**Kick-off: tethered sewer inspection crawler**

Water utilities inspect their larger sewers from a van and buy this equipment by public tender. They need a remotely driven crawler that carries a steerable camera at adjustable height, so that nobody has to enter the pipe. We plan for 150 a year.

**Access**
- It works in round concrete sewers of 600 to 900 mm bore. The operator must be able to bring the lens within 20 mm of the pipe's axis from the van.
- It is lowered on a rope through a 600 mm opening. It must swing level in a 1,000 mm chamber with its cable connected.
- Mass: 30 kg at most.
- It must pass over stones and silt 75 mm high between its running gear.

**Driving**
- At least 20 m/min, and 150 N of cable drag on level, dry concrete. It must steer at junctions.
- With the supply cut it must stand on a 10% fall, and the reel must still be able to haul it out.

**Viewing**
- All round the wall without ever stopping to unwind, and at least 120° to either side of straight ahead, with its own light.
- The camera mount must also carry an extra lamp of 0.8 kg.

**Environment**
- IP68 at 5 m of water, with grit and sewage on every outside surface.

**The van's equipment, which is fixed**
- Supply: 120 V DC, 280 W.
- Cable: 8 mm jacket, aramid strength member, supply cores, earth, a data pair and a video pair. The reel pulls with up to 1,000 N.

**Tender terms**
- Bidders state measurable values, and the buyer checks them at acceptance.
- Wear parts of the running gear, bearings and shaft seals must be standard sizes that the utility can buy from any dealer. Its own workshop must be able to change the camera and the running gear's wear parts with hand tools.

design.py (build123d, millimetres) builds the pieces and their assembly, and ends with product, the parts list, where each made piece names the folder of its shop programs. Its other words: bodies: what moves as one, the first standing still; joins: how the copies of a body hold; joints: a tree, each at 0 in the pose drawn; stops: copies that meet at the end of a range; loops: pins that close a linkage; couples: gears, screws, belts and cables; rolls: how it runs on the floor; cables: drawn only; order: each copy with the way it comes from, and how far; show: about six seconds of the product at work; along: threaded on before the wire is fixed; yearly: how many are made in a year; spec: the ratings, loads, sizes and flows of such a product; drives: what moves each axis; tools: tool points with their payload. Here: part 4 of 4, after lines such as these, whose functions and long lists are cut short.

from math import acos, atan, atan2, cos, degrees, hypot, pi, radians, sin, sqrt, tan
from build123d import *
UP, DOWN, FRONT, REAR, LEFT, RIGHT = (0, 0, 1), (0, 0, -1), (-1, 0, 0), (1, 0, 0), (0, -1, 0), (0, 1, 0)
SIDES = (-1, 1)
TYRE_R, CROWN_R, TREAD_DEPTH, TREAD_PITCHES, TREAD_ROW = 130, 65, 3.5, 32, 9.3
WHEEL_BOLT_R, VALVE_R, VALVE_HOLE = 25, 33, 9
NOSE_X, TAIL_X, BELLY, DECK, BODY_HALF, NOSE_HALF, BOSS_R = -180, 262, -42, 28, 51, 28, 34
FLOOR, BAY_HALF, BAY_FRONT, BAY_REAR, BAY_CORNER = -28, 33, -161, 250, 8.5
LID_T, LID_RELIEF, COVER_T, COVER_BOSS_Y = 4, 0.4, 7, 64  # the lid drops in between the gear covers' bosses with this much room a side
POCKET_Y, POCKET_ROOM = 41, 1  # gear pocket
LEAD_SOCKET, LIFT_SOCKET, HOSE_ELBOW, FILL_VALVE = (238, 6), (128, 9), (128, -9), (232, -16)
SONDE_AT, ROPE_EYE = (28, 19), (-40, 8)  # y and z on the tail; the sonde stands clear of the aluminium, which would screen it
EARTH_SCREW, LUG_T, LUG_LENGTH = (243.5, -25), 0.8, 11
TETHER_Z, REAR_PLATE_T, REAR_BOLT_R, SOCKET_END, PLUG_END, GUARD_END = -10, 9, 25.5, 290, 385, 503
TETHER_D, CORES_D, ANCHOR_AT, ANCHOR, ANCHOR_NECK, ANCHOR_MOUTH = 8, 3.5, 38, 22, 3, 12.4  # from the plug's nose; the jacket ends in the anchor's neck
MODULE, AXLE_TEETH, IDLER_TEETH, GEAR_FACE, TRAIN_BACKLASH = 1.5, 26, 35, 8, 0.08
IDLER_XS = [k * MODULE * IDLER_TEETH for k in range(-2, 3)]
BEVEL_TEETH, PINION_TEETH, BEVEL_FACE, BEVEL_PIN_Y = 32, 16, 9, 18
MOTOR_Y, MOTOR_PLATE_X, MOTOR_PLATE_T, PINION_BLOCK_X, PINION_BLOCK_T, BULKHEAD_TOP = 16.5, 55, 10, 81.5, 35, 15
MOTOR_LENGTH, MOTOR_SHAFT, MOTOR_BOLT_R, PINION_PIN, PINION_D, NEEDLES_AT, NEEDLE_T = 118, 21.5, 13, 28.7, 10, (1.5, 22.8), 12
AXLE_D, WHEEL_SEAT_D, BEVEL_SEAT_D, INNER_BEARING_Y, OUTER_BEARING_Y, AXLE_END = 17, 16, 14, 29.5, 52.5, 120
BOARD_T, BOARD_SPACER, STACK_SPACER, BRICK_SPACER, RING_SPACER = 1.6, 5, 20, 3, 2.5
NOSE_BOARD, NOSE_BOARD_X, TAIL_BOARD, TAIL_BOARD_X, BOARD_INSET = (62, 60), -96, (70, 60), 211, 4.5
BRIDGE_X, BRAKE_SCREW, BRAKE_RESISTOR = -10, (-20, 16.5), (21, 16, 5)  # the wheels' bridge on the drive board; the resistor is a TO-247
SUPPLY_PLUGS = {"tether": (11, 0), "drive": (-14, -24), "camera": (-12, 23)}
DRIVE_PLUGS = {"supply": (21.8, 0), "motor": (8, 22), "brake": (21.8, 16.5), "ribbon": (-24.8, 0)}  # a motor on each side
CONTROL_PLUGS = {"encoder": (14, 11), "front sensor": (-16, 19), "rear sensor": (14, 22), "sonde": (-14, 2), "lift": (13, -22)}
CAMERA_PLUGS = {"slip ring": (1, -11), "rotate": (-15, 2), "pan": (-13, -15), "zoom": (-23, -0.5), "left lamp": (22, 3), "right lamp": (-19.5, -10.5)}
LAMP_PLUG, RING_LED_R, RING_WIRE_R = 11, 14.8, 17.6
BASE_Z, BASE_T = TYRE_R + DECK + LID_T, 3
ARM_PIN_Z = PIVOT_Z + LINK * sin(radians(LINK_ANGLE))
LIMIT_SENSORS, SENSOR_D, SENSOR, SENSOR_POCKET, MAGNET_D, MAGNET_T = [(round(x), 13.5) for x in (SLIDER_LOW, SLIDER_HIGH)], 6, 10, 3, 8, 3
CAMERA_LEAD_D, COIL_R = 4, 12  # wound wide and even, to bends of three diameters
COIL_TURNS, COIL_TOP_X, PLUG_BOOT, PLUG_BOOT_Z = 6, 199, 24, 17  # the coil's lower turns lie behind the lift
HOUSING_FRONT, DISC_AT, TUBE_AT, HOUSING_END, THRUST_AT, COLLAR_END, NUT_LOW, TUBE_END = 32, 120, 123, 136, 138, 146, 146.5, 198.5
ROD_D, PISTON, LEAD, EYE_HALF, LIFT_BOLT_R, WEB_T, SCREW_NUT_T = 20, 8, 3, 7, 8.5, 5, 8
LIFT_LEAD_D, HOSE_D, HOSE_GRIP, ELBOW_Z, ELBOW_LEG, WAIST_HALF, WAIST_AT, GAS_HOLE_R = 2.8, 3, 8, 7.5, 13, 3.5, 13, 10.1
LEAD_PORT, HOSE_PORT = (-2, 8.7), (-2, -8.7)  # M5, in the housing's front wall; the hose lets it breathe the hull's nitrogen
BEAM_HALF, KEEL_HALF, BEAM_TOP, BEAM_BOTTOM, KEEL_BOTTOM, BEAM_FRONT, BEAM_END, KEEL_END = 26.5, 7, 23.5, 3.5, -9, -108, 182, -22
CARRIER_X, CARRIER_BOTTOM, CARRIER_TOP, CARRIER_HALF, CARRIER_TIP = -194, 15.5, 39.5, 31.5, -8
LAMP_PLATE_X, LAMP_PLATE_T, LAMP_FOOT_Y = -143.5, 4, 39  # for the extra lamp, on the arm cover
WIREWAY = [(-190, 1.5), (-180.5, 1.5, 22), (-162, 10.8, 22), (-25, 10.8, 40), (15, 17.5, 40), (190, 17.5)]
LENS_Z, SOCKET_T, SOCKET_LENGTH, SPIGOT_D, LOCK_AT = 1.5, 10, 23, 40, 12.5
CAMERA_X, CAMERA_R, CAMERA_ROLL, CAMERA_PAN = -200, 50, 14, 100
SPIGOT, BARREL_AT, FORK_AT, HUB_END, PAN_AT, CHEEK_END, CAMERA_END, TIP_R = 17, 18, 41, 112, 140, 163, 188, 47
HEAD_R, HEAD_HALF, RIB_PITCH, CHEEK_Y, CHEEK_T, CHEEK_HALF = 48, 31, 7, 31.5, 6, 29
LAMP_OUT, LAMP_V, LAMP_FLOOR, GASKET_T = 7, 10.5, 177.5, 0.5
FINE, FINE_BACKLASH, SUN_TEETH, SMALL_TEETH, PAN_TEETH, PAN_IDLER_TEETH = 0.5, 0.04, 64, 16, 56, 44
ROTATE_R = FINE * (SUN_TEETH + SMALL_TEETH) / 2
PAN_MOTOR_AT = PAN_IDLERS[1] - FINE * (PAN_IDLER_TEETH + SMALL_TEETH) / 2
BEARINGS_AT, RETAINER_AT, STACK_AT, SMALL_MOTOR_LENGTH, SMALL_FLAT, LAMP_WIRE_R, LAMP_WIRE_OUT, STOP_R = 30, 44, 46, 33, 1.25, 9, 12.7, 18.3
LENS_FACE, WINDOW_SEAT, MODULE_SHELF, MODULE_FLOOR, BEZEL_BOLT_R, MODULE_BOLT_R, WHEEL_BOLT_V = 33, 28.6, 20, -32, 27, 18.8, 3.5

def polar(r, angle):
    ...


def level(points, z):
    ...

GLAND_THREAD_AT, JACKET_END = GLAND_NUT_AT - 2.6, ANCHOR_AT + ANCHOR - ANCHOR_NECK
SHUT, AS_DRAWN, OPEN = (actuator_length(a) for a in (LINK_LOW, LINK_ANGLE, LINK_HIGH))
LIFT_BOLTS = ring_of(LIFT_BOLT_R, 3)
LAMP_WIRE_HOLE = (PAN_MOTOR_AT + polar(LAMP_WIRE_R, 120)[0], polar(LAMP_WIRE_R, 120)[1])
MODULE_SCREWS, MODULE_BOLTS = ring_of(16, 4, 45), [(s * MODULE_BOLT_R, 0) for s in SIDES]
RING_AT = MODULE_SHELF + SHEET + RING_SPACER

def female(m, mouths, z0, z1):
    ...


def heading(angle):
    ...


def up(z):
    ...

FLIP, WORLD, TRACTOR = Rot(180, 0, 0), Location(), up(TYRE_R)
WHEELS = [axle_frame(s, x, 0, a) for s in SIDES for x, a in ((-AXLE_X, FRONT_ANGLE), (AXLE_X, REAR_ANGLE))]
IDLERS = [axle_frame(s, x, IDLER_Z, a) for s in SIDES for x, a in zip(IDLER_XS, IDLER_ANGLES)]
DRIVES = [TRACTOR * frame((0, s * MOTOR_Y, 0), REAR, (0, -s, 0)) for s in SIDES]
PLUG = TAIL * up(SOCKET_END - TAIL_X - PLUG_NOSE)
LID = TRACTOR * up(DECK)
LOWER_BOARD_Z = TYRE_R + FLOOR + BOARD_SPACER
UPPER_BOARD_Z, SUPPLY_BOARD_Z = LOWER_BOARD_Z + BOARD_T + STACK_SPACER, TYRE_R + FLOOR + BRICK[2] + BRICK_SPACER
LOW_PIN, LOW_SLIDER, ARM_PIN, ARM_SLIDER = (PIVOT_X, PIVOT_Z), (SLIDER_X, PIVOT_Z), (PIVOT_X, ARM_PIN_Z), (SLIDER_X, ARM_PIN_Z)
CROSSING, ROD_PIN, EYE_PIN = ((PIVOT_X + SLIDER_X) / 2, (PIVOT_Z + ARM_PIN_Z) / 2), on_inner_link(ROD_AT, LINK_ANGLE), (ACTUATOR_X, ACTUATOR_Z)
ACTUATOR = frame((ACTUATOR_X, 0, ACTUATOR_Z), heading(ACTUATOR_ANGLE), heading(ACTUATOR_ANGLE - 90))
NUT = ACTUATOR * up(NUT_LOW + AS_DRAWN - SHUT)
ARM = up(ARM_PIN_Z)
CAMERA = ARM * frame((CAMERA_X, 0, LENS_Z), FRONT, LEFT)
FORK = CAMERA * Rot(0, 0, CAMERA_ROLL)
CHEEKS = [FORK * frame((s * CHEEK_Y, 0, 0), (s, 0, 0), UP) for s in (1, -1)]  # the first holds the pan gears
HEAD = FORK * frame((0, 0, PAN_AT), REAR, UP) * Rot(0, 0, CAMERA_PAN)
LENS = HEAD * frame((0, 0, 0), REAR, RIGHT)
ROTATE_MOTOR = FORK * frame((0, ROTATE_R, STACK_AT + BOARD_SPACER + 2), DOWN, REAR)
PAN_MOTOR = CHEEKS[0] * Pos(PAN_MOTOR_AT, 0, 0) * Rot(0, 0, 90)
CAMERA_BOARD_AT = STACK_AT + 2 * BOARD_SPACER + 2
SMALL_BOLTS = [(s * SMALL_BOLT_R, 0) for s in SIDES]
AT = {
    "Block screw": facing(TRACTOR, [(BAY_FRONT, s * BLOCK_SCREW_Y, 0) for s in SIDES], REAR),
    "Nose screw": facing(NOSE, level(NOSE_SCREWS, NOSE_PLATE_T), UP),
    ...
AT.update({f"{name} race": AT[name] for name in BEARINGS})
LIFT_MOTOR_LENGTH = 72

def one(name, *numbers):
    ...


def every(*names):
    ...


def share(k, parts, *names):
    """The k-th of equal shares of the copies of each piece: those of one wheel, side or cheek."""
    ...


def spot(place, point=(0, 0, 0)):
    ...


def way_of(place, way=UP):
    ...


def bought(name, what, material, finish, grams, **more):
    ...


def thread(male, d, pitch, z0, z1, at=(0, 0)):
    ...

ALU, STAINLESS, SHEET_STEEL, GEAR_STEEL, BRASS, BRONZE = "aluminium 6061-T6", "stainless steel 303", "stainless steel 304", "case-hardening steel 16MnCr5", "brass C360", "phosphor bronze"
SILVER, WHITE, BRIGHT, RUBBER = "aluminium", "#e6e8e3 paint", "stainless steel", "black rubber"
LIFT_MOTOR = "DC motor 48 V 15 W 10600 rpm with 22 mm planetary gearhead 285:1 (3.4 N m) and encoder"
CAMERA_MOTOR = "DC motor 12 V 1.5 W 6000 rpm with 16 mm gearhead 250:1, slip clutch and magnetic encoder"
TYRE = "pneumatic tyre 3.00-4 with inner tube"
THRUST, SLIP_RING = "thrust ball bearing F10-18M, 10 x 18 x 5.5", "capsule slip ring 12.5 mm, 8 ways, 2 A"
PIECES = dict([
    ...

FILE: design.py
    bought("Pinion pin", "spring pin ISO 8752 4 x 18", "spring steel", "blackened steel", 1.1),
    bought("Pinion bearing", "drawn cup needle bearing HK1012, 10 x 14 x 12", "bearing steel 100Cr6", "steel", 5),
    bought("Pinion washer", "polymer thrust washer 10 x 18 x 1", "acetal (POM)", "#505254 plastic", 0.3),
    bought("Gear key", "parallel key DIN 6885 B 5 x 5 x 10", "steel C45", "steel", 2),
    bought("Wheel key", "parallel key DIN 6885 A 5 x 5 x 36", "stainless steel 316", BRIGHT, 7),
    bought("Idler bush", "wrapped bronze bush ISO 3547 10 x 12 x 8, CuSn8, for 40 MPa", BRONZE, "bronze", 2.4),
    bought("Lip seal", "radial shaft seal 22 x 32 x 7 for 5 bar, with dust lip", "rubber NBR", RUBBER, 6),
    bought("Pan seal", "radial shaft seal 15 x 21 x 3 with wiper lip", "rubber NBR", RUBBER, 1),
    bought("Rotate seal", "radial shaft seal 30 x 40 x 4 with wiper lip, for 2 bar at low speed", "rubber NBR", RUBBER, 4),
    bought("Axle washer", "heavy washer DIN 6340 8.4 x 23 x 4", SHEET_STEEL, "#5a4a3c steel", 11),
    bought("Tyre", TYRE, "rubber NR", "#262626 rubber", 900),
    bought("Inner tube", TYRE, "rubber", RUBBER, 150),
    bought("Valve stem", "tube valve with a stem bent by 90 degrees, thread 8V1", BRASS, "brass", 8, threads=[thread(True, 7.7, 0.794, 22, 12, (VALVE_R, 0))]),
    bought("Valve cap", "valve cap 8V1", "PP", "black plastic", 0.4, threads=[thread(False, 7.7, 0.794, 0, 7)]),
    bought("Board spacer", "spacer 3.2 x 6 x 5", "PA6", "white plastic", 0.1),
    bought("Converter spacer", "spacer 3.2 x 6 x 3", "PA6", "white plastic", 0.1),
    bought("Ring spacer", "spacer 2.7 x 5 x 2.5, brass", BRASS, "brass", 0.3),
    bought("Camera spacer", "spacer 3.2 x 6 x 5, brass", BRASS, "brass", 0.9),
    bought("Stack spacer", "spacer 3.2 x 6 x 20", "PA6", "white plastic", 0.5),
    bought("Bush", "flanged polymer bush 8 x 10 x 5", "acetal (POM)", "#505254 plastic", 0.3),
    bought("Lift motor", LIFT_MOTOR, "steel", "blackened steel", 146, threads=female(2, LIFT_BOLTS, 0, -4)),
    bought("Lift motor shaft", LIFT_MOTOR, "steel", "steel", 3),
    bought("Thrust bearing", THRUST, "bearing steel 100Cr6", "steel", 3),
    bought("Thrust bearing race", THRUST, "bearing steel 100Cr6", "steel", 3),
    bought("Slip ring", SLIP_RING, "PBT-GF30", "black plastic", 6),
    bought("Slip ring rotor", SLIP_RING, "PBT-GF30", "black plastic", 1),
    *[bought(name, CAMERA_MOTOR, "steel", "steel", 26, threads=female(2, SMALL_BOLTS, 0, -4.8)) for name in ("Rotate motor", "Pan motor")],
    *[bought(name, CAMERA_MOTOR, "steel", "steel", 0.6) for name in ("Rotate motor shaft", "Pan motor shaft")],
    bought("Zoom module", "camera module with 10x zoom, field 50 degrees at most, autofocus and balanced video line driver, 12 V 2.5 W", "PC", "black plastic", 85, threads=female(2, MODULE_SCREWS, 0, -5.5)),
    bought("Window", "toughened glass 46 x 4", "glass", "clear", 17),
    bought("Window gasket", "self-adhesive flat gasket 40.5 x 46 x 0.5", "rubber NBR", RUBBER, 0.2),
    bought("Lamp window", "toughened glass 12 x 3", "glass", "clear", 0.8),
    bought("Light guide", "polished light guide rod 8.9 x 5.7", "acrylic", "clear", 0.4),
    bought("Lens hood", "self-adhesive light seal 21 x 24 x 1.5", "foam", "black foam", 0.1),
])

SIDE_NAMES = ("left", "right")
WHEEL_NAMES = [f"{side} {end} wheel" for side in SIDE_NAMES for end in ("front", "rear")]
IDLER_NAMES = [f"{side} idler {k + 1}" for side in SIDE_NAMES for k in range(len(IDLER_XS))]
AXLES = ["Front axle-1", "Drive axle-1", "Front axle-2", "Drive axle-2"]
WITH_WHEEL = ("Axle gear", "Gear key", "Wheel key", "Inner bearing race", "Outer bearing race", "Seal sleeve", "Wheel spacer", "Axle washer", "Axle bolt", "Rim half", "Tyre", "Inner tube", "Valve stem",
              "Valve cap", "Wheel bolt")
BODIES = {
    "chassis": one("Body"),
    **{name: [AXLES[k], *share(k, 4, *WITH_WHEEL), *(share(k // 2, 2, "Bevel wheel", "Bevel pin") if k % 2 else [])] for k, name in enumerate(WHEEL_NAMES)},
    **{name: share(k, len(IDLER_NAMES), "Idler gear", "Idler bush") for k, name in enumerate(IDLER_NAMES)},
    **{f"{side} pinion": share(k, 2, "Drive motor shaft", "Pinion shaft", "Bevel pinion", "Pinion pin") for k, side in enumerate(SIDE_NAMES)},
    # Pins, sleeves and clips are free to turn in both links that they join, and each is listed with one
    "inner links": every("Inner link", "Cross tie", "Link pin", "Pin sleeve") + one("Headed pin", 1, 2) + one("Bush", 7, 8) + one("Pin clip", 1, 2, 5, 6, 7, 8, 9, 10),
    "outer links": every("Outer link", "Arm pin", "Magnet pin", "Limit magnet") + one("Headed pin", 3) + one("Bush", 9, 10, 11, 12) + one("Pin clip", 11, 12, 13, 14),
    "actuator": every("Motor housing", "Motor gland", "Hose union", "Lift motor", "Motor disc", "Lift motor screw", "Guide tube", "Thrust bearing", "Gland cap", "Actuator O-ring",
                      "Rod seal", "Rod wiper") + one("Bush", 3, 4),
    "lead screw": every("Lead screw", "Lift motor shaft", "Thrust bearing race", "Screw nut"),
    "push rod": every("Push rod", "Lift nut") + one("Bush", 5, 6),
    "arm": every("Left beam", "Right beam", "Beam dowel", "Beam screw", "Beam end screw", "Keel screw", "Lead grommet", "Carrier", "Carrier screw", "Arm cover", "Lamp plate", "Arm cover screw", "Camera socket",
                 "Socket screw", "Arm insert", "Insert potting", "Camera key", "Lock screw", "Vent seal", "Vent screw", "Camera insert", "Spindle", "Spindle ring", "Spigot O-ring", "Barrel", "Barrel screw",
                 "Slip ring", "Rotate gear", "Gear screw", "Fork bearing race") + one("Bush", 13, 14),
    "fork": every("Hub", "Back plate", "Bearing retainer", "Fork bearing", "Slip ring rotor", "Rotate seal", "Back O-ring", "Back screw", "Camera spacer", "Rotate plate", "Rotate motor", "Rotate motor screw",
                  "Camera board", "Camera stack screw", "Camera valve", "Cheek", "Plate dowel", "Rotor grommet", "Hub O-ring", "Pan seal", "Head bearing", "Cheek screw", "Pan motor", "Pan motor screw", "Pan idler pin",
                  "Cheek grommet", "Lamp grommet", "Cover grommet", "Cheek cord", "Cheek cover", "Cheek cover screw", "Lamp gasket", "Lamp block", "Lamp board", "Lamp board screw", "Light guide",
                  "Lamp window", "Lamp screw"),
    "rotate pinion": ["Rotate motor shaft-1", "Camera pinion-1"],
    "pan pinion": ["Pan motor shaft-1", "Camera pinion-2"],
    "pan idler 1": one("Pan idler", 1),
    "pan idler 2": one("Pan idler", 2),
    "head": every("Head", "Head bearing race", "Stop pin", "Pan wheel", "Pan wheel screw", "Module plate", "Zoom module", "Module screw", "Module plate screw", "Window", "Window O-ring", "Window gasket", "Bezel",
                  "Bezel screw", "Trunnion ring", "Ring spacer", "Ring thermal pad", "Ring board", "Lens hood", "Plate grommet"),
}


def joined(name, others, how="press"):
    """Each copy of a piece with the copy that it sits in."""
    copies = every(name) if isinstance(name, str) else name
    return [[copy, others[k * len(others) // len(copies)], how] for k, copy in enumerate(copies)]


JOINS = [
    # Pressed into seats that are tight in the sizes
    *joined("Outer bearing", every("Gear cover")), *joined("Pinion bearing", one("Pinion block")), *joined("Fork bearing", one("Back plate")),
    *joined("Head bearing", every("Cheek")), *joined("Idler pin", one("Body")), *joined("Idler bush", every("Idler gear")), *joined("Pinion pin", every("Pinion shaft")),
    *joined("Bevel pin", every("Drive axle")), *joined("Inner link", one("Cross tie")), *joined("Beam dowel", one("Right beam")), *joined("Pan idler pin", one("Cheek")),
    *joined("Stop pin", one("Head")), *joined("Bend guard", one("Gland nut")), *joined("Cheek grommet", one("Cheek", 2)),
    *joined("Lamp grommet", every("Cheek")), *joined("Cover grommet", every("Cheek cover")), *joined("Plug key", one("Rear plate")), *joined("Camera key", one("Camera socket")),
    *joined("Plate dowel", one("Back plate")), *joined("Plate grommet", one("Module plate")),
    # The slip ring's rotor floats: a soft grommet takes it round
    *joined(every("Rotate plate", "Slip ring rotor"), one("Rotor grommet")),
    # Inner rings go on k5 shafts, and bushes and lip seals are sold oversize; all are drawn at their nominal size
    *joined("Inner bearing race", AXLES), *joined("Outer bearing race", AXLES), *joined("Fork bearing race", one("Spindle")), *joined("Head bearing race", one("Head")),
    *joined("Lip seal", every("Seal carrier")), *joined("Pan seal", every("Cheek")), *joined("Rotate seal", one("Back plate")),
    *joined(one("Bush", 1, 2), one("Lift base")), *joined(one("Bush", 3, 4), one("Motor housing")), *joined(one("Bush", 5, 6), one("Push rod")),
    *joined(one("Bush", 9, 10), every("Outer link")), *joined(one("Bush", 13, 14), every("Left beam", "Right beam")),
    # Retaining compound, which shares the torque with key or flat
    *joined("Axle gear", AXLES, "glue"), *joined("Camera pinion", every("Rotate motor shaft", "Pan motor shaft"), "glue"),
    # Retaining compound of medium strength, which keeps the outer ring from creeping in its sliding seat
    *joined("Inner bearing", one("Body"), "glue"),
    # Retaining compound, which seals the bore
    *joined("Seal sleeve", AXLES, "glue"), *joined("Trunnion ring", one("Head"), "glue"), *joined("Spindle ring", one("Spindle"), "glue"),
    # Thread locker, which also seals the fittings
    *joined("Axle bolt", AXLES, "glue"), *joined("Wheel bolt", every("Wheel spacer"), "glue"), *joined("Gear screw", one("Spindle"), "glue"), *joined("Pan wheel screw", one("Head"), "glue"),
    *joined("Screw nut", one("Lead screw"), "glue"), *joined("Lift nut", one("Push rod"), "glue"), *joined(every("Motor housing", "Gland cap"), one("Guide tube"), "glue"),
    *joined(every("Lead socket", "Fill valve", "Lift socket", "Hose elbow"), one("Lid"), "glue"), *joined(every("Transmitter", "Rope eye"), one("Body"), "glue"), *joined("Camera valve", one("Hub"), "glue"),
    *joined(every("Motor gland", "Hose union"), one("Motor housing"), "glue"),
    # Potted in resin, bedded in silicone, or self-adhesive
    *joined("Socket insert", one("Rear plate"), "glue"), *joined(every("Plug insert", "Anchor cone"), one("Plug housing"), "glue"), *joined(every("Arm insert", "Insert potting"), one("Camera socket"), "glue"),
    *joined("Anchor potting", one("Anchor cone"), "glue"), *joined("Limit sensor", one("Lid"), "glue"), *joined("Limit magnet", one("Magnet pin"), "glue"),
    *joined(every("Camera insert", "Slip ring"), one("Spindle"), "glue"), *joined("Light guide", every("Lamp window"), "glue"), *joined("Lens hood", one("Zoom module"), "glue"), *joined("Thermal pad", one("Body"), "glue"),
    *joined("Lamp window", every("Lamp block"), "glue"), *joined("Window gasket", one("Bezel"), "glue"), *joined("Lamp gasket", every("Cheek cover"), "glue"),
    *joined("Ring thermal pad", one("Module plate"), "glue"),
    *joined("Power converter", one("Supply board"), "solder"),
    *joined("Lead grommet", one("Left beam"), "clamp"), *joined("Lead grommet", one("Right beam"), "clamp"),
    *joined("Valve stem", every("Inner tube"), "glue"),  # the tube is sold with its stem vulcanised in
]


def hinge(name, on, moves, at, axis, **more):
    return {"name": name, "type": "hinge", "on": on, "moves": moves, "at": list(at), "axis": list(axis), **more}


def at_pin(pin):
    return [pin[0], 0, pin[1]]


PAN_AXIS, ROD_WAY = way_of(HEAD), way_of(ACTUATOR)
JOINTS = [
    *[hinge(name, "chassis", name, spot(place * up(OUTER_BEARING_Y)), RIGHT) for name, place in zip(WHEEL_NAMES, WHEELS)],
    *[hinge(name, "chassis", name, spot(place * up(POCKET_Y + 5)), RIGHT) for name, place in zip(IDLER_NAMES, IDLERS)],
    *[hinge(f"{side} pinion", "chassis", f"{side} pinion", spot(place * up(PINION_BLOCK_X + PINION_BLOCK_T / 2)), REAR) for side, place in zip(SIDE_NAMES, DRIVES)],
    hinge("actuator swing", "chassis", "actuator", at_pin(EYE_PIN), RIGHT),
    {"name": "lift", "type": "slide", "on": "actuator", "moves": "push rod", "at": spot(NUT), "axis": ROD_WAY, "range": [SHUT - AS_DRAWN, OPEN - AS_DRAWN]},
    hinge("lead screw", "actuator", "lead screw", spot(ACTUATOR * up(THRUST_AT)), ROD_WAY),
    hinge("link swing", "chassis", "inner links", at_pin(LOW_PIN), RIGHT),
    hinge("scissor", "inner links", "outer links", at_pin(CROSSING), RIGHT),
    hinge("arm level", "outer links", "arm", at_pin(ARM_PIN), RIGHT),
    hinge("rotate", "arm", "fork", spot(CAMERA * up(BEARINGS_AT + 7)), FRONT),
    hinge("rotate pinion", "fork", "rotate pinion", spot(ROTATE_MOTOR), FRONT),
    hinge("pan", "fork", "head", spot(HEAD), PAN_AXIS, range=[-135 - CAMERA_PAN, 135 - CAMERA_PAN]),
    *[hinge(f"pan idler {k + 1}", "fork", f"pan idler {k + 1}", spot(place), PAN_AXIS) for k, place in enumerate(AT["Pan idler"])],
    hinge("pan pinion", "fork", "pan pinion", spot(PAN_MOTOR), PAN_AXIS),
]
LOOPS = [
    {"between": ["push rod", "inner links"], "at": at_pin(ROD_PIN), "axis": RIGHT},
    {"between": ["chassis", "outer links"], "type": "slot", "at": at_pin(LOW_SLIDER), "axis": RIGHT, "along": REAR},
    {"between": ["arm", "inner links"], "type": "slot", "at": at_pin(ARM_SLIDER), "axis": RIGHT, "along": REAR},
]


def gear_train(*gears):
    """Couples along a row of spur gears (joint, copy, teeth), led by the first."""
    return [{"follows": b[0], "drive": a[0], "ratio": -a[2] / b[2], "between": [b[1], a[1]]} for a, b in zip(gears, gears[1:])]


COUPLES = [
    *[couple for k, side in enumerate(SIDE_NAMES) for couple in gear_train(
        (f"{side} rear wheel", f"Axle gear-{2 * k + 2}", AXLE_TEETH),
        *[(f"{side} idler {i}", f"Idler gear-{5 * k + i}", IDLER_TEETH) for i in range(5, 0, -1)],
        (f"{side} front wheel", f"Axle gear-{2 * k + 1}", AXLE_TEETH))],
    *[{"follows": f"{side} pinion", "drive": f"{side} rear wheel", "ratio": -SIDES[k] * BEVEL_TEETH / PINION_TEETH, "between": [f"Bevel pinion-{k + 1}", f"Bevel wheel-{k + 1}"]}
      for k, side in enumerate(SIDE_NAMES)],
    {"follows": "lead screw", "drive": "lift", "ratio": -360 / LEAD, "between": ["Lead screw-1", "Lift nut-1"]},
    {"follows": "rotate pinion", "drive": "rotate", "ratio": SUN_TEETH / SMALL_TEETH, "between": ["Camera pinion-1", "Rotate gear-1"]},
    *gear_train(("pan", "Pan wheel-1", PAN_TEETH), ("pan idler 1", "Pan idler-1", PAN_IDLER_TEETH), ("pan idler 2", "Pan idler-2", PAN_IDLER_TEETH), ("pan pinion", "Camera pinion-2", SMALL_TEETH)),
]


def put(copies, way=None, travel=30, **more):
    step = {"put": every(copies) if isinstance(copies, str) else copies, **more}
    return {**step, "from": list(way), "travel": travel} if way else step


def unit(name, steps, way=None, travel=30, **more):
    """Built aside, then put in as one."""
    return [{"group": name, "steps": steps}, put([f"@{name}"], way, travel, **more)]


def back(way):
    return [-v for v in way]


def bearing(name, *numbers):
    return one(name, *numbers) + one(f"{name} race", *numbers)


def side_steps(k):
    out = (0, SIDES[k], 0)
    steps = [put(share(k, 2, "Idler pin"), out), put(share(k, 2, "Bevel wheel"), path=[[12, 0, 0], [0, 0, 70]])]
    for w in (2 * k, 2 * k + 1):
        shaft = [put([AXLES[w]]), put(share(w, 4, "Gear key"), way_of(WHEELS[w], REAR), 10), put(share(w, 4, "Axle gear"), back(out), 55), put(bearing("Inner bearing", w + 1), back(out), 45)]
        steps += unit(f"axle {w + 1}", shaft, out, 70)
    steps += [put(share(k, 2, "Bevel pin"), UP, 50)]
    for gear, bush in zip(share(k, 2, "Idler gear"), share(k, 2, "Idler bush")):
        steps += unit(gear.lower(), [put([gear]), put([bush], out, 12)], out)
    steps += [put(share(k, 2, "Gear cord"), out, 10), put(share(k, 2, "Gear cover"), out, 80), put(share(k, 2, "Cover screw"), out)]
    for w in (2 * k, 2 * k + 1):  # a sleeve presses on both rings of the outer bearing, while an anvil in the bay backs the axle's end
        steps += [put(bearing("Outer bearing", w + 1), out, 80), put(share(w, 4, "Seal sleeve"), out, 70)]
        steps += unit(f"seal {w + 1}", [put(share(w, 4, "Seal carrier")), put(share(w, 4, "Lip seal"), out, 15), put(share(w, 4, "Carrier O-ring"), back(out), 10)], out, 70)
    return steps + [put(share(k, 2, "Seal screw"), out)]


def wheel_steps(w):
    out = (0, SIDES[w // 2], 0)
    inner, outer = share(w, 4, "Rim half")
    stem = put(share(w, 4, "Valve stem"), path=[[20 * v for v in way_of(WHEELS[w], FRONT)], [60 * v for v in out]])
    wheel = [put(share(w, 4, "Tyre", "Inner tube")), stem, put([inner], back(out), 60), put([outer], out, 60), put(share(w, 4, "Wheel spacer"), back(out), 70),
             put(share(w, 4, "Wheel bolt", "Valve cap"), out, 60)]
    return [put(share(w, 4, "Wheel key"), way_of(WHEELS[w], REAR), 35), *unit(WHEEL_NAMES[w], wheel, out, 60), put(share(w, 4, "Axle washer"), out, 70), put(share(w, 4, "Axle bolt"), out, 80)]


def pairwise_steps(name, *pairs):
    """Left and right copies go in from their own sides."""
    return [put(one(name, 2 * pair - 1 + k), (0, s, 0), 15) for pair in pairs for k, s in enumerate(SIDES)]


def clips(pair):
    return put(one("Pin clip", 2 * pair - 1, 2 * pair), UP, 15)


def cheek_steps(k):
    out = way_of(CHEEKS[k])
    plate = [put(share(k, 2, "Cheek")), put(bearing("Head bearing", k + 1), back(out)), put(share(k, 2, "Pan seal"), back(out)), put(share(k, 2, "Lamp grommet"), out)]
    if k == 0:
        plate += [put("Pan idler pin", out), put(every("Pan motor", "Pan motor shaft"), back(out)), put("Pan motor screw", out), put(one("Camera pinion", 2), out)]
    else:
        plate += [put("Cheek grommet", out)]
    return [put(share(k, 2, "Hub O-ring"), out), *unit(f"cheek {k + 1}", plate, out, 50), put(share(k, 2, "Cheek screw"), out)]


def cheek_cover_steps(k):
    out = way_of(CHEEKS[k])
    lamp = [put(share(k, 2, "Lamp block")), put(share(k, 2, "Lamp window"), FRONT), put(share(k, 2, "Light guide"), REAR), put(share(k, 2, "Lamp board"), REAR), put(share(k, 2, "Lamp board screw"), REAR)]
    return [put(share(k, 2, "Cheek cord"), out), put(share(k, 2, "Cheek cover"), out), put(share(k, 2, "Cheek cover screw"), out), put(share(k, 2, "Cover grommet"), FRONT),
            put(share(k, 2, "Lamp gasket"), FRONT), *unit(f"lamp {k + 1}", lamp, FRONT), put(share(k, 2, "Lamp screw"), FRONT, 40)]


LENS_WAY = way_of(LENS)
HEAD_STEPS = [
    put("Head"), put("Stop pin", PAN_AXIS), put(one("Trunnion ring", 1), PAN_AXIS), put(one("Trunnion ring", 2), back(PAN_AXIS)),
    *unit("optics", [put("Zoom module"), put("Module plate", LENS_WAY), put(every("Module screw", "Plate grommet"), LENS_WAY)], LENS_WAY, 70),
    put(every("Ring spacer", "Ring thermal pad"), LENS_WAY), put("Ring board", LENS_WAY), put("Module plate screw", LENS_WAY, 70), put("Lens hood", LENS_WAY),
    put("Window", LENS_WAY), put("Window O-ring", LENS_WAY), put("Window gasket", LENS_WAY), put("Bezel", LENS_WAY), put("Bezel screw", LENS_WAY),
]
SPINDLE_STEPS = [
    put("Back plate"), put("Rotate seal", REAR, 10), put(bearing("Fork bearing", 1), FRONT), put(bearing("Fork bearing", 2), FRONT), put("Plate dowel", FRONT), put("Bearing retainer", FRONT),
    *unit("spindle and ring", [put("Spindle"), put("Spindle ring", FRONT)], REAR),
    put(every("Slip ring", "Slip ring rotor"), FRONT), put("Camera insert", REAR), put("Rotate gear", FRONT), put("Gear screw", FRONT), put("Back O-ring", FRONT), put(one("Camera spacer", 1, 2, 3), FRONT),
    *unit("rotate drive", [put("Rotate plate"), put("Rotor grommet", FRONT), put(every("Rotate motor", "Rotate motor shaft"), FRONT), put("Rotate motor screw", REAR), put(one("Camera pinion"), REAR)], FRONT),
    put(one("Camera spacer", 4, 5, 6), FRONT), put("Camera board", FRONT, 40), put("Camera stack screw", FRONT),
]
CAMERA_STEPS = [
    put("Hub"), put("Camera valve", way_of(FORK, LEFT)), *unit("head", HEAD_STEPS, FRONT, 60), *cheek_steps(0), *cheek_steps(1),
    put("Pan wheel", PAN_AXIS), put("Pan wheel screw", PAN_AXIS), put(one("Pan idler", 1), PAN_AXIS), put(one("Pan idler", 2), PAN_AXIS), *cheek_cover_steps(0), *cheek_cover_steps(1),
    *unit("spindle", SPINDLE_STEPS, REAR, 60), put("Back screw", REAR), put("Barrel", REAR, 50), put("Barrel screw", REAR), put("Spigot O-ring", REAR, 12),
]
ACTUATOR_STEPS = [
    put("Guide tube"), put(every("Thrust bearing", "Thrust bearing race"), ROD_WAY, 70), put("Lead screw", ROD_WAY, 80), put("Screw nut", back(ROD_WAY), 15),
    *unit("rod", [put("Push rod"), put("Lift nut", back(ROD_WAY))], ROD_WAY, 60),
    *unit("gland", [put("Gland cap"), put("Rod seal", ROD_WAY, 20), put("Rod wiper", ROD_WAY, 10), put(one("Actuator O-ring", 2), back(ROD_WAY), 15)], ROD_WAY, 130),
    put(one("Actuator O-ring", 1), back(ROD_WAY), 15),
    *unit("lift motor", [put(every("Lift motor", "Lift motor shaft")), put("Motor disc", ROD_WAY), put("Lift motor screw", ROD_WAY)], back(ROD_WAY)),
    put("Motor housing", back(ROD_WAY), 100), *[put(name, path=[[-6 * v for v in ROD_WAY], [0, 20 * s, 0]]) for name, s in (("Motor gland", 1), ("Hose union", -1))], *pairwise_steps("Bush", 2, 3),
]
ARM_STEPS = [
    put("Right beam"), put("Beam dowel", LEFT), put("Lead grommet", LEFT), put("Left beam", LEFT), put(every("Beam screw", "Beam end screw"), LEFT, 40), put("Keel screw", LEFT), *pairwise_steps("Bush", 4, 7),
    put("Carrier", UP), *[put(share(k, 2, "Carrier screw"), (0, s, 0)) for k, s in enumerate(SIDES)], put("Arm cover", UP), put("Lamp plate", UP), put("Arm cover screw", UP),
    put("Camera socket", FRONT), put("Arm insert", FRONT), put("Insert potting", in_place="poured"), put("Camera key", FRONT), put("Socket screw", FRONT),
]
LIFT_STEPS = [
    put("Lift base", UP), put(every("Base screw", "Base rear screw"), UP, 40), *pairwise_steps("Bush", 1, 6),
    put(one("Headed pin", 3), RIGHT, 14), *unit("magnet pin", [put("Magnet pin"), put("Limit magnet", LEFT, 10)], LEFT, 14), put("Nose plate", FRONT), put("Nose screw", FRONT),
    *unit("actuator", ACTUATOR_STEPS, UP, 60), put("Actuator pin", LEFT, 45), clips(2), put("Lift plug", UP, 12),
    *unit("inner links", [put(one("Inner link", 1)), put("Cross tie", RIGHT), put(one("Inner link", 2), RIGHT)], UP, 200),
    put(one("Link pin", 1), LEFT, 60), clips(1), put(one("Pin sleeve", 1, 3), UP), put(one("Link pin", 2), LEFT, 60), clips(3),
    *unit("arm", ARM_STEPS, UP, 60), put(one("Pin sleeve", 2, 4), path=[[0, 0, -40], [-150, 0, 0]]), put(one("Link pin", 3), LEFT, 60), clips(4),
    *[step for k, s in enumerate(SIDES) for step in unit(f"outer link {k + 1}", [put(one("Outer link", k + 1)), put(one("Bush", 9 + k), (0, -s, 0))], (0, s, 0))],
    *pairwise_steps("Headed pin", 1), clips(5), clips(6), put("Arm pin", LEFT, 70), clips(7),
]
PLUG_STEPS = [
    put("Plug housing"), *unit("anchor", [put("Anchor cone"), put("Anchor potting", in_place="poured")], FRONT, 70), put("Plug insert", FRONT), put("Plug O-ring", FRONT, 15), put("Plug nut", REAR, 140),
    put("Gland seal", REAR), put("Gland washer", REAR), put("Gland nut", REAR), put("Bend guard", REAR),
]

ORDER = [
    put("Body"),
    *unit("nose", [put("Front block"), put("Block O-ring", REAR, 40)], FRONT, 40), put("Block screw", REAR), put(every("Rope eye", "Transmitter"), REAR),
    put("Brake resistor", UP, 60), put("Resistor screw", UP, 70),
    *unit("pinions", [put("Pinion block"), put(one("Pinion bearing", 1, 3), FRONT), put(one("Pinion bearing", 2, 4), REAR), put("Pinion shaft", FRONT, 60),
                      put("Pinion washer", REAR), put("Bevel pinion", REAR), *[put(one("Pinion pin", k + 1), (0, s, 0)) for k, s in enumerate(SIDES)]], UP, 70),
    *unit("motors", [put("Motor plate"), *[put(share(k, 2, "Drive motor", "Drive motor shaft"), FRONT) for k in (0, 1)], put("Motor screw", REAR)], path=[[-20, 0, 0], [0, 0, 70]]),
    put("Bulkhead screw", UP, 70), *side_steps(0), *side_steps(1),
    put("Earth lug", UP, 60), put("Earth screw", UP, 60), put("Power converter", UP, 60), put(every("Board spacer", "Converter spacer", "Thermal pad"), UP, 60),
    put(every("Supply board", "Drive board"), UP, 60), put("Board screw", UP, 60), put("Stack spacer", UP, 60), put("Control board", UP, 40), put("Stack screw", UP, 70),
    *unit("tether socket", [put("Rear plate"), put("Plug key", REAR), put("Socket insert", FRONT), put("Rear O-ring", FRONT)], REAR), put("Rear screw", REAR),
    put("Lid cord", UP), *unit("lid", [put("Lid"), put(every("Lead socket", "Fill valve", "Lift socket", "Hose elbow"), UP), put("Limit sensor", DOWN)], UP), put("Lid screw", UP),
    *LIFT_STEPS, put("Lead plug", UP),
    *unit("camera", CAMERA_STEPS, FRONT), *[put(one("Lock screw", k + 1), (0, -s, 0)) for k, s in enumerate(SIDES)], put("Vent seal", REAR, 10), put("Vent screw", REAR, 10),
    *[step for w in range(4) for step in wheel_steps(w)],
    *unit("plug", PLUG_STEPS, REAR),
]


def lead(d, *stretches, finish=RUBBER):
    """A cable through corners, each bent to three diameters or more. A stretch is a body, a place, and corners in that place's coordinates."""
    bodies, points = zip(*[(body, Vector(spot(place, corner))) for body, place, *corners in stretches for corner in corners])
    ways = [(b - a).normalized() for a, b in zip(points, points[1:])]
    room = [(b - a).length / (1 if k in (0, len(ways) - 1) else 2) for k, (a, b) in enumerate(zip(points, points[1:]))]
    stops = [(bodies[0], points[0], ways[0])]
    for k in range(1, len(ways)):
        run = min(max(3.3 * d * tan(radians(ways[k - 1].get_angle(ways[k])) / 2), d), room[k - 1], room[k])
        stops += [(bodies[k], points[k] - ways[k - 1] * run, ways[k - 1]), (bodies[k], points[k] + ways[k] * run, ways[k])]
    return cable(d, finish, stops + [(bodies[-1], points[-1], ways[-1])])


def cable(d, finish, stops):
    kept = [stop for stop, after in zip(stops, stops[1:]) if (Vector(stop[1]) - Vector(after[1])).length > 0.3] + stops[-1:]
    return {"d": d, "finish": finish, "through": [[body, [round(v, 2) for v in point], [round(v, 3) for v in way]] for body, point, way in kept]}


def coiled_lead():
    """From its plug on the lid, coiled up to the arm, and along its wireway to the camera socket."""
    boot, height, count = Vector(LEAD_SOCKET[0] - PLUG_BOOT, LEAD_SOCKET[1], BASE_Z + 3.5 + PLUG_BOOT_Z), WIREWAY[-1][1], 6 * COIL_TURNS
    foot, top = boot + Vector(-4, COIL_R, 0), Vector(COIL_TOP_X, COIL_R, ARM_PIN_Z + height - 6)
    climb = [min(1, k / 3) + max(0, k + 3 - count) / 2 for k in range(count + 1)]  # it starts level at the plug, and hangs steeply from the arm
    stops, rise = [("chassis", boot, FRONT), ("chassis", boot + Vector(-4, 0, 0), FRONT)], (top - foot) / (sum(climb) - climb[-1] / 2)
    for k in range(1, count + 1):
        out, on = Vector(*polar(COIL_R, -90 - 60 * k), 0), Vector(*polar(COIL_R * pi / 3, 180 - 60 * k), 0)
        stops.append(("chassis" if k < count / 2 else "arm", foot + rise * (sum(climb[:k]) + climb[k] / 2) + out, (on + rise * climb[k]).normalized()))
    inside = lead(CAMERA_LEAD_D, ("arm", ARM, (BEAM_END + 2, 0, height), *[(x, 0, z) for x, z, *_ in WIREWAY[-2:0:-1]], (CARRIER_X, 0, LENS_Z)))
    return cable(CAMERA_LEAD_D, RUBBER, stops + [tuple(stop) for stop in inside["through"]])


def to_actuator(start, port, s):
    """Along the base's window, and round into a fitting in the actuator's front wall."""
    return [("chassis", WORLD, start, (start[0] - 14, *start[1:]), *level([(85, 13 * s), (-158, 13 * s)], BASE_Z + 1.5)),
            ("actuator", ACTUATOR, (*port, 12), (*port, HOUSING_FRONT + 2))]


def service_loop(z):
    """60 of slack in the hub, so that the camera board is plugged before it goes in."""
    return level([(-8, -23), (14, -22), (15, -12), (-9, -12)], z)


def lamp_lead(k):
    (hole_u, hole_v), plug = LAMP_WIRE_HOLE, CAMERA_PLUGS[("left lamp", "right lamp")[k]]
    slack = [(*plug, 71), (-17, -19, 71), *service_loop(71), (-8, hole_v, hole_u)] if k else [(*plug, 66.5), (22, -12, 66.5), (20, -17, 75), *level([(10, -24), (-8, -23), (-9, -12), (13, -12)], 75)]
    return lead(1.2, ("fork", FORK, (*plug, CAMERA_BOARD_TOP), *slack),
                ("fork", CHEEKS[k], (hole_u, hole_v, -11), (hole_u, hole_v, LAMP_WIRE_OUT), (PAN_AT, hole_v, LAMP_WIRE_OUT), (PAN_AT + 7, 0, LAMP_WIRE_OUT), (CHEEK_END + 2.5, 0, LAMP_WIRE_OUT),
                 (CHEEK_END + 5.5, 2, 8.5), (LAMP_FLOOR - 5, LAMP_PLUG, LAMP_OUT), (LAMP_FLOOR - BOARD_T, LAMP_PLUG, LAMP_OUT)))


def from_above(board_x, plug, top, height, s=1):
    """Down into an upright plug."""
    return [(board_x + plug[0], s * plug[1], z) for z in (height, top)]


def from_the_edge(plug, top, s=1):
    """Into a plug at a board's edge."""
    return [(NOSE_BOARD_X + plug[0] + reach * (1 if plug[0] > 0 else -1), s * plug[1], top + 2) for reach in (19, 0)]


SUPPLY_TOP, DRIVE_TOP, CONTROL_TOP, CAMERA_BOARD_TOP = (z + BOARD_T for z in (SUPPLY_BOARD_Z, LOWER_BOARD_Z, UPPER_BOARD_Z, CAMERA_BOARD_AT))
LANE_Z, MOTOR_END, SENSOR_Z, HIGH_LANE_Z, TAIL_LOOP_Z = TYRE_R + FLOOR + 4, MOTOR_PLATE_X - MOTOR_LENGTH, TYRE_R + DECK - 5.5, TYRE_R + 18.5, TYRE_R + 10
SENSOR_LOOPS = {"front sensor": [(-138, 13.5), (-135, -22), (-55, -22), (-55, -7), (-112, -7)], "rear sensor": [(30, 13.5), (30, -3), (-82, -3)]}
TETHER = [(spot(PLUG * up(JACKET_END)), REAR), ((GUARD_END, 0, TYRE_R + TETHER_Z), REAR), ((602, 0, 137), heading(20)), ((714, 0, 206), heading(40)), ((821, 0, 324), heading(60)),
          ((863, 0, 450), heading(80))]

# Rails
#   120 V 2.3 A: the reel's isolated supply, by the tether and a 4 A fuse. The stop button is on the reel and cuts it; the friction of the 300:1 gearing
#     then holds the tractor on a fall of 10%, and the reel can still haul it back through the gears. The tether's earth core has its own screw in the body's floor.
#   43 V 5.2 A: the quarter brick under the supply board, trimmed down from 48. Both wheels at rated torque (1.7 A each), the lift and both 12 V rails take 4.4 A.
#     The bridge limits each wheel motor to 3.4 A. An INA238 on the drive board reports the drives' current and voltage, and above 4.6 A its alert output
#     holds the wheel bridge off, so the rail stands; both sides have their peak torque up to two thirds of full speed.
#     Above 44.8 V a comparator switches the brake resistor in (18 ohms, 110 W), also when the tractor is hauled without power.
#   12 V for the camera: the TPS54560 on the supply board, behind a 1.6 A fuse. 12 V 0.6 A for the tractor: an LV2862 (60 V) on the drive board, so a short in the camera doesn't stop it.
#   3.3 V 0.1 A: an MCP1703 each on the drive, control and camera boards.
# Loads and inputs
#   Wheel motors: the DRV8412 on the drive board, cooled by the floor through a gap pad, by the motor leads. Their encoders: timer inputs of the control board.
#   Lift motor, 0.53 A at its peak: the DRV8870 on the drive board, by the ribbon, the control board and the lift's plug on the lid. Its encoder shares that lead,
#     and counts the lens height from the lower stop, to which the lift creeps once its limit sensor has tripped. Limit sensors and sonde: control board, by their own leads.
#   Rotate and pan motors, 0.13 A each: DRV8871 U3 and U4 on the camera board; their encoders share the six-core leads.
#     An ADXL343 on that board turns with the fork and gives its angle from upright; pan finds its zero on the stop pin. An MS5837 there watches the nitrogen.
#   Fork lamps, 0.2 A and about 240 lm a side: Q1 on the camera board, by the leads through the cheeks. Ring light round the lens, 0.15 A and about 180 lm: Q2.
#     It shares the zoom module's lead (12 V, serial line and video) through the right trunnion.
#   RS-485 and the video pair run from the tether over the supply board, the coiled lead and the slip ring, which has two ways for each pole. On the supply board
#     both pairs have surge diodes, RS-485 has its terminator, and 100 ohms tie the signal ground to the earth core.
#     The control board and the camera board each have surge diodes of their own at the plug where RS-485 enters.
#   There is no holding brake and no fan.
# The leads of the lid have about 100 of slack or more, and are plugged with the lid held aside.
# The drive board's supply and brake leads are laid before the motors go in; they come up between them, and are plugged from above before the control board is stacked.
# The coiled lead holds 500 between its plug and the arm, and spans 260 with the lift at its top.
# The camera's leads are threaded with their contacts crimped on, which then snap into the plugs' housings. The head's plug has nine ways and the slip ring's eight, so they can't be swapped.
# A lead of several cores is drawn as one cable, which ends in its plug on the board
CABLES = [
    cable(TETHER_D, "#d8d2ac rubber", [("chassis", point, way) for point, way in TETHER]),
    coiled_lead(),
    cable(CORES_D, RUBBER, [("chassis", spot(PLUG, (0, y, z)), REAR) for y, z in ((0, 14), (2.5, (14 + ANCHOR_AT) / 2), (0, ANCHOR_AT), (0, JACKET_END))]),  # the cores, slack in the plug
    lead(3.5, ("chassis", WORLD, (TAIL_X - 0.2, 0, TYRE_R + TETHER_Z), (TAIL_X - 8, 0, 124), (TAIL_X - 17, 0, 128), (TAIL_X - 17, 0, 148), *from_above(TAIL_BOARD_X, SUPPLY_PLUGS["tether"], SUPPLY_TOP, 148))),
    lead(1.8, ("chassis", TRACTOR, (TAIL_X - 0.2, 3, TETHER_Z - 3.5), (BAY_REAR - 3, 3, TETHER_Z - 3.5), (EARTH_SCREW[0], 0, FLOOR + 1.75), (EARTH_SCREW[0], EARTH_SCREW[1] + LUG_LENGTH, FLOOR + 1.75)),
         finish="#9bc22d plastic"),
    lead(3.5, ("chassis", WORLD, *from_above(TAIL_BOARD_X, SUPPLY_PLUGS["drive"], SUPPLY_TOP, 141)[::-1], (172.5, -22, 141), (172.5, -22, LANE_Z), (135, -22, LANE_Z), (121, -16, LANE_Z), (50, -16, LANE_Z),
               (20, 4, LANE_Z), (-5, -12, LANE_Z), (-28, 0, LANE_Z), (-48, 0, 123), *from_above(NOSE_BOARD_X, DRIVE_PLUGS["supply"], DRIVE_TOP, 123))),
    lead(1, ("chassis", WORLD, *from_the_edge(DRIVE_PLUGS["ribbon"], DRIVE_TOP)[::-1], *from_the_edge(DRIVE_PLUGS["ribbon"], CONTROL_TOP)), finish="grey plastic"),
    *[lead(2.2, ("chassis", WORLD, (MOTOR_END, s * 19, 123), (MOTOR_END - 9, s * 19, 123), *from_above(NOSE_BOARD_X, DRIVE_PLUGS["motor"], DRIVE_TOP, 123, s)), finish="red plastic") for s in SIDES],
    *[lead(1.6, ("chassis", WORLD, (MOTOR_END, s * CONTROL_PLUGS["encoder"][1], 140.5), (MOTOR_END - 6, s * CONTROL_PLUGS["encoder"][1], 140.5),
                 *from_above(NOSE_BOARD_X, CONTROL_PLUGS["encoder"], CONTROL_TOP, 147, s)), finish="grey plastic") for s in SIDES],
    lead(2.2, ("chassis", WORLD, *level([(BRAKE_SCREW[0] - reach, BRAKE_SCREW[1]) for reach in (15.5, 22)], LANE_Z - 1.5), (-54, 4.5, 113), (-67, 4, 124),
               *from_above(NOSE_BOARD_X, DRIVE_PLUGS["brake"], DRIVE_TOP, 124)), finish="red plastic"),
    lead(2.5, ("chassis", WORLD, (*LEAD_SOCKET, BASE_Z - 8), *level([LEAD_SOCKET, (238, 24), (214, 24), (214, 7), (181, 7), (181, 23)], TAIL_LOOP_Z),
               *from_above(TAIL_BOARD_X, SUPPLY_PLUGS["camera"], SUPPLY_TOP, TAIL_LOOP_Z))),
    lead(2, ("chassis", WORLD, (*LIFT_SOCKET, BASE_Z - 6), *level([LIFT_SOCKET, (-30, 9), (-30, -6), (35, -6), (35, -22)], HIGH_LANE_Z), *from_above(NOSE_BOARD_X, CONTROL_PLUGS["lift"], CONTROL_TOP, HIGH_LANE_Z))),
    lead(LIFT_LEAD_D, *to_actuator((LIFT_SOCKET[0] - 14, LIFT_SOCKET[1], BASE_Z + 12.7), LEAD_PORT, 1), ("actuator", ACTUATOR, (*LEAD_PORT, DISC_AT - LIFT_MOTOR_LENGTH)), finish="grey rubber"),
    lead(HOSE_D, *to_actuator((HOSE_ELBOW[0] - ELBOW_LEG + HOSE_GRIP, HOSE_ELBOW[1], BASE_Z + ELBOW_Z), HOSE_PORT, -1), finish="grey rubber"),  # the nitrogen hose, 3 x 2 polyurethane
    *[lead(2.5, ("chassis", WORLD, (x + SENSOR_D / 2, y, SENSOR_Z), *level(loop, SENSOR_Z), *from_above(NOSE_BOARD_X, CONTROL_PLUGS[name], CONTROL_TOP, SENSOR_Z)))
      for (x, y), (name, loop) in zip(LIMIT_SENSORS, SENSOR_LOOPS.items())],
    lead(1.5, ("chassis", WORLD, *level([(TAIL_X - 8, SONDE_AT[0]), (190, SONDE_AT[0]), (175, 25.5), (-100, 25.5)], TYRE_R + SONDE_AT[1]),
               *from_above(NOSE_BOARD_X, CONTROL_PLUGS["sonde"], CONTROL_TOP, TYRE_R + SONDE_AT[1]))),
    lead(3, ("arm", CAMERA, (0, 0, 8), (0, 0, BEARINGS_AT - 6.1))),
    lead(1.5, ("fork", FORK, (0, 0, STACK_AT + BOARD_SPACER + 2), (0, 0, 68), *from_above(0, CAMERA_PLUGS["slip ring"], CAMERA_BOARD_TOP, 68))),
    lead(1.5, ("fork", FORK, (-5, ROTATE_R - 6, 80), *from_above(0, CAMERA_PLUGS["rotate"], CAMERA_BOARD_TOP, 80)), finish="grey plastic"),
    lead(1.5, ("fork", FORK, (CHEEK_Y - SMALL_MOTOR_LENGTH, -5, PAN_MOTOR_AT), (-7, -5, PAN_MOTOR_AT), *service_loop(80)[::-1], *from_above(0, CAMERA_PLUGS["pan"], CAMERA_BOARD_TOP, 80)), finish="grey plastic"),
    *[lamp_lead(k) for k in (0, 1)],
    lead(1.8, ("fork", FORK, *from_above(0, CAMERA_PLUGS["zoom"], CAMERA_BOARD_TOP, 68)[::-1], (-23, -11, 79), (-17, -19, 85), *service_loop(85), (-11, -0.5, PAN_MOTOR_AT)),
         ("fork", CHEEKS[1], (PAN_MOTOR_AT, 0, 0), (PAN_MOTOR_AT, 0, 13.5), (PAN_AT, 0, 13.5)),
         ("head", HEAD, (0, 0, -15))),
    lead(1.2, ("head", LENS, (0, -21, 1.5), (0, -16.5, 1.5), (0, -16.5, MODULE_SHELF), (0, -RING_WIRE_R, RING_AT))),
]

product = {
    "name": "Sewer inspection crawler with scissor lift and pan-and-rotate camera",
    "yearly": 150,
    "pieces": PIECES,
    "bodies": BODIES,
    "joins": JOINS,
    "joints": JOINTS,
    "loops": LOOPS,
    "couples": COUPLES,
    "stops": [{"joint": "lift", "at": SHUT - AS_DRAWN, "between": ["Inner link-1", "Lift base-1"]}, {"joint": "lift", "at": OPEN - AS_DRAWN, "between": ["Lift nut-1", "Gland cap-1"]}],
    "rolls": {"along": FRONT, "wheels": [[name, tyre] for name, tyre in zip(WHEEL_NAMES, every("Tyre"))]},
    # Wheels: 65 mN m x 300 x 0.67; at the peak the gearhead carries 13 N m. Lift: 13.5 mN m x 285 x 0.6 on Tr12 x 3 at 0.27. Camera: 2.4 mN m x 1000 or 875 x 0.42.
    "drives": [
        *[{"joint": f"{side} rear wheel", "by": share(k, 2, "Drive motor", "Drive motor shaft"), "rated": 13, "peak": 25, "speed": 190} for k, side in enumerate(SIDE_NAMES)],
        {"joint": "lift", "by": every("Lift motor", "Lift motor shaft"), "rated": 1300, "peak": 1900, "speed": 1.7},
        {"joint": "rotate", "by": every("Rotate motor", "Rotate motor shaft"), "rated": 1, "peak": 1.5, "speed": 36},
        {"joint": "pan", "by": every("Pan motor", "Pan motor shaft"), "rated": 0.8, "peak": 1.3, "speed": 40},
    ],
    "tools": [{"on": "Lamp plate-1", "at": spot(ARM, (LAMP_PLATE_X, 0, CARRIER_TOP + LAMP_PLATE_T)), "payload_kg": 0.8}],  # a lamp, on top of the camera's own weight
    "cables": CABLES,
    "order": ORDER,
    "show": [
        {"move": {"pan": -CAMERA_PAN, "rotate": -CAMERA_ROLL, "lift": -4}, "seconds": 1.2},
        {"light": True, "seconds": 0.3},
        {"move": {"roll": 400}, "seconds": 1.6},
        {"move": {"lift": 19}, "seconds": 1.4},
        {"move": {"pan": -CAMERA_PAN - 85}, "seconds": 0.8},
        {"move": {"rotate": 360 - CAMERA_ROLL}, "seconds": 2},
        {"move": {"roll": 0, "lift": 0, "pan": 0, "rotate": 360}, "seconds": 1.6},
    ],
    "spec": {"grams": 24000, "volts": 120, "watts": 280, "ip": 68,
             "flows": [{"of": "nitrogen", "bar": 1, "in": spot(LID, (*HOSE_ELBOW, 1)), "out": spot(LID, (HOSE_ELBOW[0] - ELBOW_LEG + 1, HOSE_ELBOW[1], LID_T + ELBOW_Z)), "bore": 1.5}],  # from the hull into the hose
             "loads": [{"on": "Anchor cone-1", "newtons": 1000, "way": REAR}, *[{"in": copy, "bar": 1} for copy in every("Body", "Hub", "Motor housing")]]},  # the reel's pull, and the nitrogen
}
